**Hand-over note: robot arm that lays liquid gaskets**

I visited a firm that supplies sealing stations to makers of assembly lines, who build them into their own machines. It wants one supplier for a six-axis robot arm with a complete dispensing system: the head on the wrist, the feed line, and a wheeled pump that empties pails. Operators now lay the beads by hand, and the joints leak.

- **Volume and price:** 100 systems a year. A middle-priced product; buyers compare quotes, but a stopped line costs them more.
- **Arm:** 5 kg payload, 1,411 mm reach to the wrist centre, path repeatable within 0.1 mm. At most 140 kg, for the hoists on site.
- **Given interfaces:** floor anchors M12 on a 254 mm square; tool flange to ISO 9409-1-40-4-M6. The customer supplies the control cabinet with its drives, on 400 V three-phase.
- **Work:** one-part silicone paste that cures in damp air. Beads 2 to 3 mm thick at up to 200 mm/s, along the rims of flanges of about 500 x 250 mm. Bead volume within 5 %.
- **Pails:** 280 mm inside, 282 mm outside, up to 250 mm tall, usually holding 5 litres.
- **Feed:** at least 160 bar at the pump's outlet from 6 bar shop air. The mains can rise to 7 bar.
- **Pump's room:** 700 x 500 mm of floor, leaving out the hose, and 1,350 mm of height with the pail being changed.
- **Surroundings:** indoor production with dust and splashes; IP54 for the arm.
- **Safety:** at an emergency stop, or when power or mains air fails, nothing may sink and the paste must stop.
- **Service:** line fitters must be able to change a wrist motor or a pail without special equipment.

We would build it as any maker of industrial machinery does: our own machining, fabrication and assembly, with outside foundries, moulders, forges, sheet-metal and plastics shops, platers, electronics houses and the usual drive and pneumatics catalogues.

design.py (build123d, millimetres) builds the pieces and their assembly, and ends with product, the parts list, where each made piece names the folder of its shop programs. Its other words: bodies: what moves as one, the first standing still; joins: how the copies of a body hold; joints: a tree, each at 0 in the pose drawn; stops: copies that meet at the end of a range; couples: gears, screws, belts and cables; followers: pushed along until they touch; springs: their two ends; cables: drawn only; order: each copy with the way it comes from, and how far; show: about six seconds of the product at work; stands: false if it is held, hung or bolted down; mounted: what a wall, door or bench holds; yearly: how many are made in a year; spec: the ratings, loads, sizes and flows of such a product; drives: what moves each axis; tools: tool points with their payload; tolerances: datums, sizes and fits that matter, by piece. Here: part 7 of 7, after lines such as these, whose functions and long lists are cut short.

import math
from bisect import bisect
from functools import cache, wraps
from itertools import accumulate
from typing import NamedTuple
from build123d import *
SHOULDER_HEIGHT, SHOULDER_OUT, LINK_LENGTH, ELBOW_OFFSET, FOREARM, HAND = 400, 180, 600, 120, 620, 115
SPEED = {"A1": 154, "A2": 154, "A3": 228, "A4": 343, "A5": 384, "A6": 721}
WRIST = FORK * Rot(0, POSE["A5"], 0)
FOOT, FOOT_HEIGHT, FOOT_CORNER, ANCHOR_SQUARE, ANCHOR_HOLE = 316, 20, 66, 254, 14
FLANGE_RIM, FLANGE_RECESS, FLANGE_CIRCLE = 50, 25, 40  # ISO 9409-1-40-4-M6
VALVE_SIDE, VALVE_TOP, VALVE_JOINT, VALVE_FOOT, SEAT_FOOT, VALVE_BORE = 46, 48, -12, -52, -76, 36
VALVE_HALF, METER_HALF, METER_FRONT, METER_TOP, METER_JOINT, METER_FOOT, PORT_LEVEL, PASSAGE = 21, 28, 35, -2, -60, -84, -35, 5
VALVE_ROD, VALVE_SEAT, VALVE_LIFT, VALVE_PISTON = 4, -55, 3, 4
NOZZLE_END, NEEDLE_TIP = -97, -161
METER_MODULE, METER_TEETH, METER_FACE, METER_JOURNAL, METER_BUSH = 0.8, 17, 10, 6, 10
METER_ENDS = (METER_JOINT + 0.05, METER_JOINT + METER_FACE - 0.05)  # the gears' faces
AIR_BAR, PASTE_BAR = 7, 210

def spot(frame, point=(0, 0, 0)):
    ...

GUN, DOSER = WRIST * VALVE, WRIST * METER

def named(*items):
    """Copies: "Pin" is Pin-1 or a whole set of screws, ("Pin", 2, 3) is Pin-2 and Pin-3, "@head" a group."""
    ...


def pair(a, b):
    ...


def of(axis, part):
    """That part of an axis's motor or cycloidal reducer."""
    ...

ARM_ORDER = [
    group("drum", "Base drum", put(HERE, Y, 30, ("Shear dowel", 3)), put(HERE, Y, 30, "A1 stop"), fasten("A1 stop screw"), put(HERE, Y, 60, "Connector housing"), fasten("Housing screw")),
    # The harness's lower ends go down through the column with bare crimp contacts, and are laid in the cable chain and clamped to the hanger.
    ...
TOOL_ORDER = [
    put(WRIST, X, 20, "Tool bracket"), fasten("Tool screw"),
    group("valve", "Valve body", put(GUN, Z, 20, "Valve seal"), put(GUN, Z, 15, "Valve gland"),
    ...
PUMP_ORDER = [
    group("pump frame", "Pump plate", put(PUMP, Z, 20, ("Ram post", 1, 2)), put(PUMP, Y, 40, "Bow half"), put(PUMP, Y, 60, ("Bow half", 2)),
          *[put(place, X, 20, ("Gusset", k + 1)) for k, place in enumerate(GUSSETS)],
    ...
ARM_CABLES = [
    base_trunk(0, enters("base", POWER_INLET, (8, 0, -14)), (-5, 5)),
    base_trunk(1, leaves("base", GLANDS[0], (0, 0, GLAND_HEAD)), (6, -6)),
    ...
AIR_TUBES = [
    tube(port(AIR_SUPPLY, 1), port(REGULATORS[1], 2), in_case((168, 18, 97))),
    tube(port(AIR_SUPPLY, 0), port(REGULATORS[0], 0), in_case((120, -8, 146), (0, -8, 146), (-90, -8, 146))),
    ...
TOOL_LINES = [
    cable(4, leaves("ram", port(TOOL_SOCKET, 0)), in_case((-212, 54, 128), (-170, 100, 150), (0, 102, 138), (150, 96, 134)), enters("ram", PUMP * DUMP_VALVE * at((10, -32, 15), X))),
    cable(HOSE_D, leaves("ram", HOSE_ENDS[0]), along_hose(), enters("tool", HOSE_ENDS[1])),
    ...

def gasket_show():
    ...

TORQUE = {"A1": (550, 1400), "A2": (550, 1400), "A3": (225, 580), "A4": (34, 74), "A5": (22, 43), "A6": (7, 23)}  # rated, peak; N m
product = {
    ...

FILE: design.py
    "followers": [{"joint": f"pilot {k}", "between": pair(("Pilot plunger", k), "Air piston"), "toward": -1} for k in (1, 2)],
    "springs": [{"copy": "Valve spring-1", "from": ["tool", spot(GUN, (0, 0, VALVE_TOP))], "to": ["valve", spot(GUN, (0, 0, VALVE_PISTON + 8))]}],
    "drives": [
        *[{"joint": a, "by": pair(of(a, "motor stator"), of(a, "motor rotor")), "rated": rated, "peak": peak, "speed": SPEED[a], "brake": True,
           **({"with": "A4"} if a in ("A5", "A6") else {})} for a, (rated, peak) in TORQUE.items()],  # A6 turns with A5 too
        {"joint": "meter", "by": pair("Meter motor", "Meter motor shaft"), "rated": 3, "peak": 5, "speed": 1200, "brake": True},
        {"joint": "valve", "by": pair("Valve cylinder", "Valve piston"), "rated": 600, "peak": 700, "speed": 100},  # the cylinders at 6 and 7 bar
        {"joint": "ram", "by": pair("Ram post", "Ram piston"), "rated": 5000, "peak": 6000, "speed": 50},
        {"joint": "pump", "by": pair("Air barrel", "Air piston"), "rated": 5500, "peak": 6500, "speed": 80},
    ],
    "tools": [{"on": "Tool flange-1", "at": spot(WRIST, (HAND, 0, 0)), "payload_kg": 5}],
    # Rails, all from the controller's cabinet, where each has its fuse:
    #   400 V three-phase, Motor socket, 16 A a pole: six servo drives; peak 12 A for A1 and A2, 7 A for A3, 4 A for A4 to A6.
    #   24 V 4 A, Motor socket: one brake output for each motor, 0.9 A at most; the brake cores run in the motor's power cable.
    #   24 V 0.4 A, Data socket to J7 of the Resolver board, which makes 5 V, and 12 V for its three excitation bridges; resolvers A1 to A6 are on J1 to J6,
    #   each with its motor's thermal protector, whose two cores run in the resolver's lead.
    #   24 V 8 A, Tool socket: meter drive (6 A peak) with its brake and encoder, solenoid output and pressure input, by the lead along the hose;
    #   and the dump valve (0.1 A), by a lead in the control housing.
    # The 16 mm and 10 mm trunks end in the column's gland, which feeds A1, A2 and the two trunks to the splitter for A3 to A6.
    # The cabinet's two-channel stop circuit opens the drives' contactors, drops the brakes, lets the valve's spring shut it, and switches off the
    # dump valve, which vents pump, ram and tool until the circuit is reset; the ram lock then holds the ram.
    # Earth comes in by the Motor socket, runs in the trunks to each motor, and has its own screw on connector housing, link arm and arm housing.
    # Air, 5 to 7 bar, parts behind the dump valve: to the ram's regulator, lever valve and follower button; to the tool's selector and solenoid; and to the
    # pump's regulator, then by the run selector or, while it is held, the priming button to the reversing valve.
    # The hose and the lines along it let A4 and A6 turn about half a turn each way; the ranges are those of the bare arm
    "cables": ARM_CABLES + TOOL_LINES + AIR_TUBES,
    "order": ARM_ORDER + TOOL_ORDER + PUMP_ORDER,
    "show": gasket_show(),
    "tolerances": {f"Meter {gear} gear": {"general": "ISO 2768-fH", "features": [{"at": [METER_JOURNAL / 2 + 1.5, 0, z], "place": 0.02} for z in METER_ENDS]}
                   for gear in ("drive", "idler")},
    "stands": False,
    "mounted": named("Base frame"),
    "spec": {
        "grams": 185000,  # arm 127 kg; tool 3 kg and pump 55 kg are estimates
        "volts": 400,
        "ip": 54,  # the arm; the pump's housing holds air controls and is vented
        "mates": [["Tool flange-1", f"PCD {FLANGE_CIRCLE}"], ["Base frame-1", f"holes {ANCHOR_SQUARE}"]],
        "loads": [*[{"in": copy, "bar": PASTE_BAR} for copy in named("Pump cylinder", "Outlet body", "Foot valve housing")],
                  *[{"in": copy, "bar": AIR_BAR} for copy in named("Air barrel", "Ram post", "Valve cylinder")]],
        "flows": [{"of": "silicone sealant", "bar": PASTE_BAR, "in": spot(GUN, (0, VALVE_HALF + 5, PORT_LEVEL)), "out": spot(GUN, (0, 0, NOZZLE_END + 12)),
                   "open": {"valve": VALVE_LIFT}, "shut": {"valve": 0}, "bore": 1}],
    },
}
